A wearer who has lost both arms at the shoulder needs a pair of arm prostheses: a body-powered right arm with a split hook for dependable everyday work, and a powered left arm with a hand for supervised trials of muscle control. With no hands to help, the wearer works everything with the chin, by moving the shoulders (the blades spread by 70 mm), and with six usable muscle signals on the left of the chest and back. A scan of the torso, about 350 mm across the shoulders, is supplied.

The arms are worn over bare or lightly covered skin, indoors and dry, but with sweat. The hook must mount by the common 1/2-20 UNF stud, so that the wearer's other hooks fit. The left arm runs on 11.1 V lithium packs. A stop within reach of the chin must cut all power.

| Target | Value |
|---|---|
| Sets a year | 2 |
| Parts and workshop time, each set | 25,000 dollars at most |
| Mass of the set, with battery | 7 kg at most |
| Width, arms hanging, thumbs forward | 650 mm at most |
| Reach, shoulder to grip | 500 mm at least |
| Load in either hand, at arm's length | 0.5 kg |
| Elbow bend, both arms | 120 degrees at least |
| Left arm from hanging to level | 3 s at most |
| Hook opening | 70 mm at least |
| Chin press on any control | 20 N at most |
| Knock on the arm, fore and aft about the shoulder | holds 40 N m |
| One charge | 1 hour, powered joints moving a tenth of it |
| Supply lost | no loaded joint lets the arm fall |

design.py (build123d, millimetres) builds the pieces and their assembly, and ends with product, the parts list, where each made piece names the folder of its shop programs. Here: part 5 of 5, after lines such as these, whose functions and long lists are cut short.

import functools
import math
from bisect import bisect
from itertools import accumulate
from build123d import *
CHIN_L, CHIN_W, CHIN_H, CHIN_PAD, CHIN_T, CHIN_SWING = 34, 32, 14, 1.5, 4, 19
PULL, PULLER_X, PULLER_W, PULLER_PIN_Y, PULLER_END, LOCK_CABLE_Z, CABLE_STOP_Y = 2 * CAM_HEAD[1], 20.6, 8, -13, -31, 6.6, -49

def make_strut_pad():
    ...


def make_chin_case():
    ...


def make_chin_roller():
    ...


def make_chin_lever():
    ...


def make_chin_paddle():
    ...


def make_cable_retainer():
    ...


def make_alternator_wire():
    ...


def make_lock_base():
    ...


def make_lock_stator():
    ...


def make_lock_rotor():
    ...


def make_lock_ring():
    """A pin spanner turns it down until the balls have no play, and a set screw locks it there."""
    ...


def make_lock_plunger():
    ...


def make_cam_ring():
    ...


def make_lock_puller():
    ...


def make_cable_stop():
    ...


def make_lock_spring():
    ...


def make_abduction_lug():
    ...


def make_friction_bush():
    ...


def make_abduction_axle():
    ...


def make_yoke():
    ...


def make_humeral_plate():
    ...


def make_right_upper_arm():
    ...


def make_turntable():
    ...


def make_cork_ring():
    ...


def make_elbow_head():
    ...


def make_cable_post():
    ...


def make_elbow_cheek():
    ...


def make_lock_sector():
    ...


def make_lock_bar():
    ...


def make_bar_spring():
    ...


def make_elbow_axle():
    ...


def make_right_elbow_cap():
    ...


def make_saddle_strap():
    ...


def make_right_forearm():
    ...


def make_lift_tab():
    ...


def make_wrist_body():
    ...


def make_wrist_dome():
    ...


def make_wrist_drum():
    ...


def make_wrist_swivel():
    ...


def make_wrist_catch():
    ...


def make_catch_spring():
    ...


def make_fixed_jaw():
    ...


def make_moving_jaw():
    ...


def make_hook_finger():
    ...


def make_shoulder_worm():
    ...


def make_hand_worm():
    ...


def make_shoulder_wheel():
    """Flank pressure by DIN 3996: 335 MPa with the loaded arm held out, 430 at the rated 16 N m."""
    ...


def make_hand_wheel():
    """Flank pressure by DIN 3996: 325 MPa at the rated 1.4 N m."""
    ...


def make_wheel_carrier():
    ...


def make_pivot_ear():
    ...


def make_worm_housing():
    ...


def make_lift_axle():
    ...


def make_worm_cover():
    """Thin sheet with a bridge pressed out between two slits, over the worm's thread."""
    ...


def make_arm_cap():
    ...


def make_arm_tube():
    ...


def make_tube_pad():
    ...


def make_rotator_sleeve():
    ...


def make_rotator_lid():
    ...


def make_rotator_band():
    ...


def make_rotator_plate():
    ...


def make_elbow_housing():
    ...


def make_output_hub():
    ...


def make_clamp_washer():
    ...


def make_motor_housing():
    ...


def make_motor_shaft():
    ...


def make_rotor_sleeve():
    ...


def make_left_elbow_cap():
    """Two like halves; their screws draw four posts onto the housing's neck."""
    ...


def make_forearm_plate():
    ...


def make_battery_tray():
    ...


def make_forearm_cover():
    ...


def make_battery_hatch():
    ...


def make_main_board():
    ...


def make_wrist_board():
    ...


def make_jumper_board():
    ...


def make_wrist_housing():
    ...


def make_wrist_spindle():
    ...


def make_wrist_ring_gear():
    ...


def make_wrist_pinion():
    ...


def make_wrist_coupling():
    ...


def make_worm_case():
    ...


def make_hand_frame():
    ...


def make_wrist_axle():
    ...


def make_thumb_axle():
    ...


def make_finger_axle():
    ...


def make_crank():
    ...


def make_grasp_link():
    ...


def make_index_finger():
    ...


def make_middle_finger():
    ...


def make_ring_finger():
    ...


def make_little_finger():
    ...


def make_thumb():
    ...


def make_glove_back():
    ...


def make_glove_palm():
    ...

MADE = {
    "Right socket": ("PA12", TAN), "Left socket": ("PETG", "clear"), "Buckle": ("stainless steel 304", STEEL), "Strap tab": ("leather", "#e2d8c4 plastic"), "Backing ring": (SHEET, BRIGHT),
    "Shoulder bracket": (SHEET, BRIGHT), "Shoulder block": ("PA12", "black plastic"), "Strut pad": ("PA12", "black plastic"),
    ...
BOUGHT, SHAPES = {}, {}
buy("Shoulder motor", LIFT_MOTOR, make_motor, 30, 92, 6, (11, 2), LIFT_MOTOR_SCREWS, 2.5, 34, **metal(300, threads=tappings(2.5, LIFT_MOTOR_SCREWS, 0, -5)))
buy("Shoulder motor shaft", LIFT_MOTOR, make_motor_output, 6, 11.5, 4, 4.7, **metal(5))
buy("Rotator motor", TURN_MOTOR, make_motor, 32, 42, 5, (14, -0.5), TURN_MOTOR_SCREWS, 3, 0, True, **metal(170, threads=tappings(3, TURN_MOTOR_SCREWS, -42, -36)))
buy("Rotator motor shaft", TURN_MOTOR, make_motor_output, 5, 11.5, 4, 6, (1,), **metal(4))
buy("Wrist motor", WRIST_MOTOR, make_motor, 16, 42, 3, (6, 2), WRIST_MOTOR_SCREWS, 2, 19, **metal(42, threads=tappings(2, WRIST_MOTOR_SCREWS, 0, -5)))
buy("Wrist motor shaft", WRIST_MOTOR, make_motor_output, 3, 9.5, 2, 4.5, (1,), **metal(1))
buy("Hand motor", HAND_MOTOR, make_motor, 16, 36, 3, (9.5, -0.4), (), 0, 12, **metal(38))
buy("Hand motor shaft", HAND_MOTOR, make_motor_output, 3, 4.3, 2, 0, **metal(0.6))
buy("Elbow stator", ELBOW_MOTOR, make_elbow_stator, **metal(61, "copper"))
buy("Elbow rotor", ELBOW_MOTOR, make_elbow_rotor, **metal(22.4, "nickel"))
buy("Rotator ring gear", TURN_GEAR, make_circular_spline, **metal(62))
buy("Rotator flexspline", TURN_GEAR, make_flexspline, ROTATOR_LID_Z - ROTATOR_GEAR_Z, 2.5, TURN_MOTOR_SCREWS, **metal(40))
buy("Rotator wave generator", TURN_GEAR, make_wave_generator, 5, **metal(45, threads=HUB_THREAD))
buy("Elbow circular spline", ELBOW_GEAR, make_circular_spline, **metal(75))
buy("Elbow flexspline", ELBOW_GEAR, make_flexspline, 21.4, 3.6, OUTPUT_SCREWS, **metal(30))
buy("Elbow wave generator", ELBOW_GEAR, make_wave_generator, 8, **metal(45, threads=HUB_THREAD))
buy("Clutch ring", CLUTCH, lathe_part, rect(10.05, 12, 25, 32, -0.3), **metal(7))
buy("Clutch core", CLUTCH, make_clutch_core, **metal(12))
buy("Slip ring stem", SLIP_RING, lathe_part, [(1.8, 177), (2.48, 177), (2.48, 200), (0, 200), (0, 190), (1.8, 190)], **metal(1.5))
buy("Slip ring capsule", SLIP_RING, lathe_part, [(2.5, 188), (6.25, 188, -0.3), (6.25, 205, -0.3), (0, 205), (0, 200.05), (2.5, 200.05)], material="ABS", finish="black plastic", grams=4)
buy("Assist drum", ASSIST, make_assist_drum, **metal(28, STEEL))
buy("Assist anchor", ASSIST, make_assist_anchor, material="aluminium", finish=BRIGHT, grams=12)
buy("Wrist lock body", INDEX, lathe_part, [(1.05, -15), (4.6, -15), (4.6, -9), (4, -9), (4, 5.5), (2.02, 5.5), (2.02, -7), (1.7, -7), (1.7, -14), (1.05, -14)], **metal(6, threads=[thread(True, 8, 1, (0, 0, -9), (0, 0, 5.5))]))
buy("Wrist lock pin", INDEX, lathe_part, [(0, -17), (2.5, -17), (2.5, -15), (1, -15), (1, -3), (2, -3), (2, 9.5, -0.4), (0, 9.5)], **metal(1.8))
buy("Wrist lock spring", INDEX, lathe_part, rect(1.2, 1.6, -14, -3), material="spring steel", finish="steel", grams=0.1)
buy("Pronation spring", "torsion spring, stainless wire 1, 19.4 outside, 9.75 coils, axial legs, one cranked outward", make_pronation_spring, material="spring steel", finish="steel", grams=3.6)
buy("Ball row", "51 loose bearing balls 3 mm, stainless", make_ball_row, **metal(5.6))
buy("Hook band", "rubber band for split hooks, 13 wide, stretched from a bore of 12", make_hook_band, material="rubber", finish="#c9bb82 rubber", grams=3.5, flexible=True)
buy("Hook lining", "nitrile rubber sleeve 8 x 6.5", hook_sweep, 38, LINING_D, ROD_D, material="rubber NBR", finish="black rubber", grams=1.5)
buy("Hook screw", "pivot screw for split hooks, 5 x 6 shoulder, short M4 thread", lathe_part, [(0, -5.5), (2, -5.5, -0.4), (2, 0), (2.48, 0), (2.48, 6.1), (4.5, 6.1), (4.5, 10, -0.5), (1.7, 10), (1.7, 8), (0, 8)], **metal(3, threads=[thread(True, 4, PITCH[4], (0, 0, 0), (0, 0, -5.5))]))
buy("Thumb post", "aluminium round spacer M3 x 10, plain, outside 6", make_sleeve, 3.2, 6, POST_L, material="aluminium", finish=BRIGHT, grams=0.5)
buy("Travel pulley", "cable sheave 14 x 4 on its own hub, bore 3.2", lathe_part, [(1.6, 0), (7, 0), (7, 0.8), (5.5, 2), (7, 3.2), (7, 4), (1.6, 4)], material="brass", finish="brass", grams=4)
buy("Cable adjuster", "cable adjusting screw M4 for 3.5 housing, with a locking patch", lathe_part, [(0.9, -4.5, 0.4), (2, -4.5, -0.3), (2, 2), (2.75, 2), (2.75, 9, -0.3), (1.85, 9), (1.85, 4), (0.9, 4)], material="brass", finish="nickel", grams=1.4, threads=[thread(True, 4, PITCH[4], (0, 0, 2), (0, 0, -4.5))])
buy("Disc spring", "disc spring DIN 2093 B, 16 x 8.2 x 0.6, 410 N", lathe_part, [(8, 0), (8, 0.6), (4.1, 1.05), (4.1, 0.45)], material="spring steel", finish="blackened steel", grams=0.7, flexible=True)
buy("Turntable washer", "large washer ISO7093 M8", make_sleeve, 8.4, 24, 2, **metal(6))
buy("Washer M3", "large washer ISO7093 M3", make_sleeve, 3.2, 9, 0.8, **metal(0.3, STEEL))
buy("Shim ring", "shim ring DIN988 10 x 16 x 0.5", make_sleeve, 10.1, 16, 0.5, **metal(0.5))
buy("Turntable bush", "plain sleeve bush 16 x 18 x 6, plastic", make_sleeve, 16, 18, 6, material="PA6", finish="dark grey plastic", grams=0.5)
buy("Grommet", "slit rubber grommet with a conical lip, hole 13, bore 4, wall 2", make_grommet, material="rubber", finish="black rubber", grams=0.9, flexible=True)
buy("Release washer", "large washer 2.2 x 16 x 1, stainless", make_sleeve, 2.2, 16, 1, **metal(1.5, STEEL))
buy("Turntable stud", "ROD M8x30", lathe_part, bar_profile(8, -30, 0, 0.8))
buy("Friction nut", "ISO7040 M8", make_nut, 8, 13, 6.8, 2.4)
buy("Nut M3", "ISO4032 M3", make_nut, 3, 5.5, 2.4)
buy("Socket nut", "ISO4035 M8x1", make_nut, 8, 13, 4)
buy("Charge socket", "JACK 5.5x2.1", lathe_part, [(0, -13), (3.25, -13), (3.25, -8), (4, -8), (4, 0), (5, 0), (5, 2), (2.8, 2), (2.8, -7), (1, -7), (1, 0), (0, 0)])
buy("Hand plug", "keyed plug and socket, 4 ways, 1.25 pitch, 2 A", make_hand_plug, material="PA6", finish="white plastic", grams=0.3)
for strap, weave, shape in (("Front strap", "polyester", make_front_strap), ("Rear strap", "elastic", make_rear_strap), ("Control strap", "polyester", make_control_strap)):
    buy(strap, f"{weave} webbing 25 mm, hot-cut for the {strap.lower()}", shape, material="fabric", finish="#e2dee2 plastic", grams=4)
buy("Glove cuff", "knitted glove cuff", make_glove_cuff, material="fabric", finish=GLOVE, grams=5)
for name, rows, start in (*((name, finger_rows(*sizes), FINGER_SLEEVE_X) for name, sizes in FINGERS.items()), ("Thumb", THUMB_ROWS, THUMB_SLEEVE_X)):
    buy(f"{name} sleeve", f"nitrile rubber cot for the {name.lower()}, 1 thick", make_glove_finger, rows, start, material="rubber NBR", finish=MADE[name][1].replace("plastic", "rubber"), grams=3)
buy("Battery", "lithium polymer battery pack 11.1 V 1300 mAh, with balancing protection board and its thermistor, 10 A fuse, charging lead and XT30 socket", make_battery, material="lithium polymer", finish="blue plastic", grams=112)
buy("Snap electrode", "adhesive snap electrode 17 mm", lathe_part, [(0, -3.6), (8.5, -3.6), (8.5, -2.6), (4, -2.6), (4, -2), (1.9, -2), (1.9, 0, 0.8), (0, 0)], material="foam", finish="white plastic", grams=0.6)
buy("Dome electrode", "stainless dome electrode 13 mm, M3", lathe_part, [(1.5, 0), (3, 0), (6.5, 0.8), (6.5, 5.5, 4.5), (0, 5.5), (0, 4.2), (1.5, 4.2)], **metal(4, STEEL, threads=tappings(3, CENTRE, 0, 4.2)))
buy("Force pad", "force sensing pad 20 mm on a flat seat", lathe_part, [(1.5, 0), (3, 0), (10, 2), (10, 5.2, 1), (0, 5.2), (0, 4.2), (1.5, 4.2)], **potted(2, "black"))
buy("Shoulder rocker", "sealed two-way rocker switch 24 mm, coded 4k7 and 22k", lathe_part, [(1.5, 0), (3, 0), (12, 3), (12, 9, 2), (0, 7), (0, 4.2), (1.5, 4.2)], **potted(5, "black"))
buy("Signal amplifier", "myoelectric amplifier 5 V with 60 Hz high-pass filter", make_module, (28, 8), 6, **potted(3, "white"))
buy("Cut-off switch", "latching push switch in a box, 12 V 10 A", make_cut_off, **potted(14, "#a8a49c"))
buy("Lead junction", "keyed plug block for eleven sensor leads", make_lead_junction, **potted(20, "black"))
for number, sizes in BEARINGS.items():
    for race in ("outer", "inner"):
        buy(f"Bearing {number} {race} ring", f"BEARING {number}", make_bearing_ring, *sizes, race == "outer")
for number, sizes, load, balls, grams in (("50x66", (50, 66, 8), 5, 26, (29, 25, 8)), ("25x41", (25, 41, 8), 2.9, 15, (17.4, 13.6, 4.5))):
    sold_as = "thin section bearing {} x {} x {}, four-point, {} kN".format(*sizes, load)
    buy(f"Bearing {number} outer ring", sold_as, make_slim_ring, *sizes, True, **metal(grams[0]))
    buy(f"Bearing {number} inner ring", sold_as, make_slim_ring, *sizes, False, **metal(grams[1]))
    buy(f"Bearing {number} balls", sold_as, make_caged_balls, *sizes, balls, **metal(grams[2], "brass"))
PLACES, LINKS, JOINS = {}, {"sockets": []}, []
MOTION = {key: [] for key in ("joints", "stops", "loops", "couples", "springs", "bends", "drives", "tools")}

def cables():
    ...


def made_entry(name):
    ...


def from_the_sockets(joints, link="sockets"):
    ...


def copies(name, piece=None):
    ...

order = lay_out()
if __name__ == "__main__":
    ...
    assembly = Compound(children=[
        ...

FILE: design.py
        *copies("Strut pad", make_strut_pad()),  # Strut pad
        *copies("Chin case", make_chin_case()),  # Chin case
        *copies("Chin lever", make_chin_lever()),  # Chin lever
        *copies("Chin roller", make_chin_roller()),  # Chin roller
        *copies("Chin paddle", make_chin_paddle()),  # Chin paddle
        *copies("Cable retainer", make_cable_retainer()),  # Cable retainer
        *copies("Lock base", make_lock_base()),  # Lock base
        *copies("Lock stator", make_lock_stator()),  # Lock stator
        *copies("Lock rotor", make_lock_rotor()),  # Lock rotor
        *copies("Lock ring", make_lock_ring()),  # Lock ring
        *copies("Gold lock ring", make_lock_ring()),  # Gold lock ring
        *copies("Lock plunger", make_lock_plunger()),  # Lock plunger
        *copies("Cam ring", make_cam_ring()),  # Cam ring
        *copies("Lock puller", make_lock_puller()),  # Lock puller
        *copies("Cable stop", make_cable_stop()),  # Cable stop
        *copies("Lock spring", make_lock_spring()),  # Lock spring
        *copies("Alternator wire", make_alternator_wire()),  # Alternator wire
        *copies("Abduction lug", make_abduction_lug()),  # Abduction lug
        *copies("Friction bush", make_friction_bush()),  # Friction bush
        *copies("Abduction axle", make_abduction_axle()),  # Abduction axle
        *copies("Yoke", make_yoke()),  # Yoke
        *copies("Humeral plate", make_humeral_plate()),  # Humeral plate
        *copies("Right upper arm", make_right_upper_arm()),  # Right upper arm
        *copies("Turntable", make_turntable()),  # Turntable
        *copies("Cork ring", make_cork_ring()),  # Cork ring
        *copies("Elbow head", make_elbow_head()),  # Elbow head
        *copies("Cable post", make_cable_post()),  # Cable post
        *copies("Elbow cheek", make_elbow_cheek()),  # Elbow cheek
        *copies("Lock sector", make_lock_sector()),  # Lock sector
        *copies("Lock bar", make_lock_bar()),  # Lock bar
        *copies("Bar spring", make_bar_spring()),  # Bar spring
        *copies("Elbow axle", make_elbow_axle()),  # Elbow axle
        *copies("Right elbow cap", make_right_elbow_cap()),  # Right elbow cap
        *copies("Saddle strap", make_saddle_strap()),  # Saddle strap
        *copies("Right forearm", make_right_forearm()),  # Right forearm
        *copies("Lift tab", make_lift_tab()),  # Lift tab
        *copies("Wrist body", make_wrist_body()),  # Wrist body
        *copies("Wrist dome", make_wrist_dome()),  # Wrist dome
        *copies("Wrist drum", make_wrist_drum()),  # Wrist drum
        *copies("Wrist swivel", make_wrist_swivel()),  # Wrist swivel
        *copies("Wrist catch", make_wrist_catch()),  # Wrist catch
        *copies("Catch spring", make_catch_spring()),  # Catch spring
        *copies("Fixed jaw", make_fixed_jaw()),  # Fixed jaw
        *copies("Moving jaw", make_moving_jaw()),  # Moving jaw
        *copies("Hook finger", make_hook_finger()),  # Hook finger
        *copies("Wheel carrier", make_wheel_carrier()),  # Wheel carrier
        *copies("Pivot ear", make_pivot_ear()),  # Pivot ear
        *copies("Lift axle", make_lift_axle()),  # Lift axle
        *copies("Shoulder wheel", make_shoulder_wheel()),  # Shoulder wheel
        *copies("Shoulder worm", make_shoulder_worm()),  # Shoulder worm
        *copies("Worm housing", make_worm_housing()),  # Worm housing
        *copies("Worm cover", make_worm_cover()),  # Worm cover
        *copies("Arm cap", make_arm_cap()),  # Arm cap
        *copies("Arm tube", make_arm_tube()),  # Arm tube
        *copies("Tube pad", make_tube_pad()),  # Tube pad
        *copies("Jumper board", make_jumper_board()),  # Jumper board
        *copies("Rotator sleeve", make_rotator_sleeve()),  # Rotator sleeve
        *copies("Rotator lid", make_rotator_lid()),  # Rotator lid
        *copies("Rotator band", make_rotator_band()),  # Rotator band
        *copies("Rotator plate", make_rotator_plate()),  # Rotator plate
        *copies("Elbow housing", make_elbow_housing()),  # Elbow housing
        *copies("Output hub", make_output_hub()),  # Output hub
        *copies("Clamp washer", make_clamp_washer()),  # Clamp washer
        *copies("Motor housing", make_motor_housing()),  # Motor housing
        *copies("Motor shaft", make_motor_shaft()),  # Motor shaft
        *copies("Rotor sleeve", make_rotor_sleeve()),  # Rotor sleeve

        *copies("Left elbow cap", make_left_elbow_cap()),  # Left elbow cap
        *copies("Forearm plate", make_forearm_plate()),  # Forearm plate
        *copies("Battery tray", make_battery_tray()),  # Battery tray
        *copies("Main board", make_main_board()),  # Main board
        *copies("Wrist board", make_wrist_board()),  # Wrist board
        *copies("Forearm cover", make_forearm_cover()),  # Forearm cover
        *copies("Battery hatch", make_battery_hatch()),  # Battery hatch
        *copies("Wrist housing", make_wrist_housing()),  # Wrist housing
        *copies("Wrist spindle", make_wrist_spindle()),  # Wrist spindle
        *copies("Wrist ring gear", make_wrist_ring_gear()),  # Wrist ring gear
        *copies("Wrist pinion", make_wrist_pinion()),  # Wrist pinion
        *copies("Wrist coupling", make_wrist_coupling()),  # Wrist coupling
        *copies("Worm case", make_worm_case()),  # Worm case
        *copies("Hand worm", make_hand_worm()),  # Hand worm
        *copies("Hand wheel", make_hand_wheel()),  # Hand wheel
        *copies("Hand frame", make_hand_frame()),  # Hand frame
        *copies("Wrist axle", make_wrist_axle()),  # Wrist axle
        *copies("Thumb axle", make_thumb_axle()),  # Thumb axle
        *copies("Finger axle", make_finger_axle()),  # Finger axle
        *copies("Crank", make_crank()),  # Crank
        *copies("Grasp link", make_grasp_link()),  # Grasp link
        *copies("Index finger", make_index_finger()),  # Index finger
        *copies("Middle finger", make_middle_finger()),  # Middle finger
        *copies("Ring finger", make_ring_finger()),  # Ring finger
        *copies("Little finger", make_little_finger()),  # Little finger
        *copies("Thumb", make_thumb()),  # Thumb
        *copies("Glove back", make_glove_back()),  # Glove back
        *copies("Glove palm", make_glove_palm()),  # Glove palm
        *copies("Assist anchor"),  # Assist anchor
        *copies("Assist drum"),  # Assist drum
        *copies("Ball row"),  # Ball row
        *copies("Battery"),  # Battery
        *copies("Bearing 25x41 balls"),  # Bearing 25x41 balls
        *copies("Bearing 25x41 inner ring"),  # Bearing 25x41 inner ring
        *copies("Bearing 25x41 outer ring"),  # Bearing 25x41 outer ring
        *copies("Bearing 50x66 balls"),  # Bearing 50x66 balls
        *copies("Bearing 50x66 inner ring"),  # Bearing 50x66 inner ring
        *copies("Bearing 50x66 outer ring"),  # Bearing 50x66 outer ring
        *copies("Bearing 6001 inner ring"),  # Bearing 6001 inner ring
        *copies("Bearing 6001 outer ring"),  # Bearing 6001 outer ring
        *copies("Bearing 6801 inner ring"),  # Bearing 6801 inner ring
        *copies("Bearing 6801 outer ring"),  # Bearing 6801 outer ring
        *copies("Bearing 6805 inner ring"),  # Bearing 6805 inner ring
        *copies("Bearing 6805 outer ring"),  # Bearing 6805 outer ring
        *copies("Bearing 685 inner ring"),  # Bearing 685 inner ring
        *copies("Bearing 685 outer ring"),  # Bearing 685 outer ring
        *copies("Bearing 686 inner ring"),  # Bearing 686 inner ring
        *copies("Bearing 686 outer ring"),  # Bearing 686 outer ring
        *copies("Button screw M2.5x20"),  # Button screw M2.5x20
        *copies("Button screw M2.5x6"),  # Button screw M2.5x6
        *copies("Button screw M3x10"),  # Button screw M3x10
        *copies("Button screw M3x12"),  # Button screw M3x12
        *copies("Button screw M3x16"),  # Button screw M3x16
        *copies("Button screw M3x20"),  # Button screw M3x20
        *copies("Button screw M3x5"),  # Button screw M3x5
        *copies("Button screw M3x6"),  # Button screw M3x6
        *copies("Button screw M3x8"),  # Button screw M3x8
        *copies("Button screw M4x12"),  # Button screw M4x12
        *copies("Button screw M4x14"),  # Button screw M4x14
        *copies("Button screw M4x16"),  # Button screw M4x16
        *copies("Button screw M4x20"),  # Button screw M4x20
        *copies("Button screw M5x20"),  # Button screw M5x20
        *copies("Cable adjuster"),  # Cable adjuster
        *copies("Cap screw M2.5x8"),  # Cap screw M2.5x8
        *copies("Cap screw M2x5"),  # Cap screw M2x5
        *copies("Cap screw M3x12"),  # Cap screw M3x12
        *copies("Cap screw M3x16"),  # Cap screw M3x16
        *copies("Cap screw M4x10"),  # Cap screw M4x10
        *copies("Cap screw M4x12"),  # Cap screw M4x12
        *copies("Charge socket"),  # Charge socket
        *copies("Clutch core"),  # Clutch core
        *copies("Clutch ring"),  # Clutch ring
        *copies("Control strap"),  # Control strap
        *copies("Countersunk screw M2.5x8"),  # Countersunk screw M2.5x8
        *copies("Countersunk screw M2x6"),  # Countersunk screw M2x6
        *copies("Countersunk screw M3x10"),  # Countersunk screw M3x10
        *copies("Countersunk screw M3x12"),  # Countersunk screw M3x12
        *copies("Countersunk screw M3x6"),  # Countersunk screw M3x6
        *copies("Countersunk screw M3x8"),  # Countersunk screw M3x8
        *copies("Countersunk screw M4x10"),  # Countersunk screw M4x10
        *copies("Countersunk screw M4x12"),  # Countersunk screw M4x12
        *copies("Countersunk screw M4x14"),  # Countersunk screw M4x14
        *copies("Countersunk screw M4x16"),  # Countersunk screw M4x16
        *copies("Countersunk screw M4x8"),  # Countersunk screw M4x8
        *copies("Cut-off switch"),  # Cut-off switch
        *copies("Disc spring"),  # Disc spring
        *copies("Dome electrode"),  # Dome electrode
        *copies("Dowel 2x10"),  # Dowel 2x10
        *copies("Dowel 2x12"),  # Dowel 2x12
        *copies("Dowel 2x16"),  # Dowel 2x16
        *copies("Dowel 2x20"),  # Dowel 2x20
        *copies("Dowel 2x5"),  # Dowel 2x5
        *copies("Dowel 2x8"),  # Dowel 2x8
        *copies("Dowel 3x10"),  # Dowel 3x10
        *copies("Dowel 3x14"),  # Dowel 3x14
        *copies("Dowel 3x16"),  # Dowel 3x16
        *copies("Dowel 3x20"),  # Dowel 3x20
        *copies("Dowel 3x24"),  # Dowel 3x24
        *copies("Dowel 3x30"),  # Dowel 3x30
        *copies("Dowel 3x5"),  # Dowel 3x5
        *copies("Dowel 3x8"),  # Dowel 3x8
        *copies("Dowel 4x28"),  # Dowel 4x28
        *copies("Dowel 4x40"),  # Dowel 4x40
        *copies("Dowel 5x40"),  # Dowel 5x40
        *copies("Elbow circular spline"),  # Elbow circular spline
        *copies("Elbow flexspline"),  # Elbow flexspline
        *copies("Elbow rotor"),  # Elbow rotor
        *copies("Elbow stator"),  # Elbow stator
        *copies("Elbow wave generator"),  # Elbow wave generator
        *copies("Flanged bush 10x7"),  # Flanged bush 10x7
        *copies("Flanged bush 12x4"),  # Flanged bush 12x4
        *copies("Flanged bush 4x4"),  # Flanged bush 4x4
        *copies("Flanged bush 6x4"),  # Flanged bush 6x4
        *copies("Flanged bush 6x6"),  # Flanged bush 6x6
        *copies("Flanged bush 8x4"),  # Flanged bush 8x4
        *copies("Force pad"),  # Force pad
        *copies("Friction nut"),  # Friction nut
        *copies("Front strap"),  # Front strap
        *copies("Glove cuff"),  # Glove cuff
        *copies("Grommet"),  # Grommet
        *copies("Hand motor"),  # Hand motor
        *copies("Hand motor shaft"),  # Hand motor shaft
        *copies("Hand plug"),  # Hand plug
        *copies("Hook band"),  # Hook band
        *copies("Hook lining"),  # Hook lining
        *copies("Hook screw"),  # Hook screw
        *copies("Index finger sleeve"),  # Index finger sleeve
        *copies("Insert M2.5"),  # Insert M2.5
        *copies("Insert M3"),  # Insert M3
        *copies("Insert M4"),  # Insert M4
        *copies("Key 3x14"),  # Key 3x14
        *copies("Lead junction"),  # Lead junction
        *copies("Little finger sleeve"),  # Little finger sleeve
        *copies("Lock pin"),  # Lock pin
        *copies("Middle finger sleeve"),  # Middle finger sleeve
        *copies("Nut M3"),  # Nut M3
        *copies("Pronation spring"),  # Pronation spring
        *copies("Rear strap"),  # Rear strap
        *copies("Release washer"),  # Release washer
        *copies("Retainer stud"),  # Retainer stud
        *copies("Retaining ring 13"),  # Retaining ring 13
        *copies("Retaining ring 41"),  # Retaining ring 41
        *copies("Retaining ring 50"),  # Retaining ring 50
        *copies("Retaining ring 66"),  # Retaining ring 66
        *copies("Ring finger sleeve"),  # Ring finger sleeve
        *copies("Rivet 4x4.8"),  # Rivet 4x4.8
        *copies("Rivet 4x5.8"),  # Rivet 4x5.8
        *copies("Rivet 4x7.8"),  # Rivet 4x7.8
        *copies("Rotator flexspline"),  # Rotator flexspline
        *copies("Rotator motor"),  # Rotator motor
        *copies("Rotator motor shaft"),  # Rotator motor shaft
        *copies("Rotator ring gear"),  # Rotator ring gear
        *copies("Rotator wave generator"),  # Rotator wave generator
        *copies("Set screw M3x3"),  # Set screw M3x3
        *copies("Set screw M3x4"),  # Set screw M3x4
        *copies("Set screw M3x5"),  # Set screw M3x5
        *copies("Set screw M3x6"),  # Set screw M3x6
        *copies("Set screw M3x8"),  # Set screw M3x8
        *copies("Set screw M4x5"),  # Set screw M4x5
        *copies("Shim ring"),  # Shim ring
        *copies("Shoulder motor"),  # Shoulder motor
        *copies("Shoulder motor shaft"),  # Shoulder motor shaft
        *copies("Shoulder rocker"),  # Shoulder rocker
        *copies("Signal amplifier"),  # Signal amplifier
        *copies("Slip ring capsule"),  # Slip ring capsule
        *copies("Slip ring stem"),  # Slip ring stem
        *copies("Snap electrode"),  # Snap electrode
        *copies("Socket nut"),  # Socket nut
        *copies("Spacer M10x14"),  # Spacer M10x14
        *copies("Spacer M2.5x12"),  # Spacer M2.5x12
        *copies("Spacer M3x3"),  # Spacer M3x3
        *copies("Spacer M3x7"),  # Spacer M3x7
        *copies("Spacer M4x3"),  # Spacer M4x3
        *copies("Spacer M4x5"),  # Spacer M4x5
        *copies("Tapping screw 2.9x13"),  # Tapping screw 2.9x13
        *copies("Tapping screw 2.9x9.5"),  # Tapping screw 2.9x9.5
        *copies("Thumb post"),  # Thumb post
        *copies("Thumb sleeve"),  # Thumb sleeve
        *copies("Travel pulley"),  # Travel pulley
        *copies("Turntable bush"),  # Turntable bush
        *copies("Turntable stud"),  # Turntable stud
        *copies("Turntable washer"),  # Turntable washer
        *copies("Washer M3"),  # Washer M3
        *copies("Wrist lock body"),  # Wrist lock body
        *copies("Wrist lock pin"),  # Wrist lock pin
        *copies("Wrist lock spring"),  # Wrist lock spring
        *copies("Wrist motor"),  # Wrist motor
        *copies("Wrist motor shaft"),  # Wrist motor shaft
    ])
    product = {
        "name": "Bilateral shoulder-level arm prostheses",
        "yearly": 2,
        "pieces": {**{name: made_entry(name) for name in MADE}, **BOUGHT},
        "bodies": LINKS,
        "joins": JOINS,
        **MOTION,
        "joints": from_the_sockets(MOTION["joints"]),
        # Rails: 11.1 V, 10 A from the fused pack (red and black leads to the main board); 5 V, 0.1 A from a regulator on the main board, and 0.05 A from one on the wrist board.
        # Seven MOSFET half bridges (35 A parts) with three shunts drive shoulder, rotator and elbow; the three small motors have a DRV8874 each.
        # The controller reads each shunt through an INA180 (0.5 V an ampere) and keeps the sum of the currents under the fuse's 10 A.
        # Shoulder motor (3.3 A, limited to 4.5) and rotator motor (2.1 A, peak 5): main board, upper white cable, jumper board, red leads.
        # Elbow motor (2.9 A, peak 5.4) and its three Hall sensors: main board, black cables through the elbow cap.
        # Wrist rotator (0.5 A): wrist board, red lead. Wrist flexor (wrist board) and grasp (main board), 0.7 A each: four ways of the slip ring.
        # Six myoelectric amplifiers (three-core leads), their reference electrode, two force pads and the rocker: lead junction, trunk through the shoulder, jumper board, lower white cable, analog inputs.
        # The cut-off switch is stop and power switch: its core in the trunk grounds the gates of two MOSFETs in the pack's plus. Opened, or with the trunk broken, it takes the supply from every drive and board.
        # Worms and the elbow's clutch hold without power. Every axis but the endless wrist ends on a mechanical stop, where the controller senses the stall current and cuts that direction.
        # The controller measures the pack and sounds a buzzer when it runs low. A 12.6 V charger plugs into the forearm's socket, which feeds the pack's own protection board.
        "cables": cables(),
        "order": order,
        "show": [
            {"move": {"shoulder elevation": 50, "left elbow flexion": -50, "grasp": 30, "elbow nudge": CHIN_SWING, "wrist nudge": CHIN_SWING, "shoulder nudge": CHIN_SWING, "left release": PULL}, "seconds": 1.5},
            {"move": {"left shoulder swing": 30, "humeral rotation": 30, "left wrist rotation": 80, "left wrist flexion": 35, "right shoulder swing": 20, "right abduction": 15, "right elbow flexion": -40.5, "hook opening": 40}, "seconds": 1.2},
            {"move": {"grasp": -2, "hook opening": 0, "right wrist rotation": 40}, "seconds": 0.6},
            {"move": {"shoulder elevation": 5, "left shoulder swing": 0, "humeral rotation": -15, "left elbow flexion": 25, "left wrist rotation": -20, "right elbow flexion": 27, "right shoulder swing": 0, "right turntable": -15}, "seconds": 1.5},
            {"move": {"shoulder elevation": 0, "humeral rotation": 0, "left elbow flexion": 0, "left wrist rotation": 0, "left wrist flexion": 0, "grasp": 0, "right elbow flexion": 0, "right wrist rotation": 0, "right abduction": 0, "right turntable": 0}, "seconds": 0.9},
            {"move": {"elbow nudge": 0, "wrist nudge": 0, "shoulder nudge": 0, "left release": 0}, "seconds": 0.3},
        ],
        "tolerances": {"together": [["Yoke", "Abduction axle"], ["Wrist coupling", "Wrist axle"]]},  # two cross pins each, reamed through fork and axle at once
        "stands": False,  # it is worn on the chest
        "spec": {"grams": 6300, "volts": 11.1},
    }
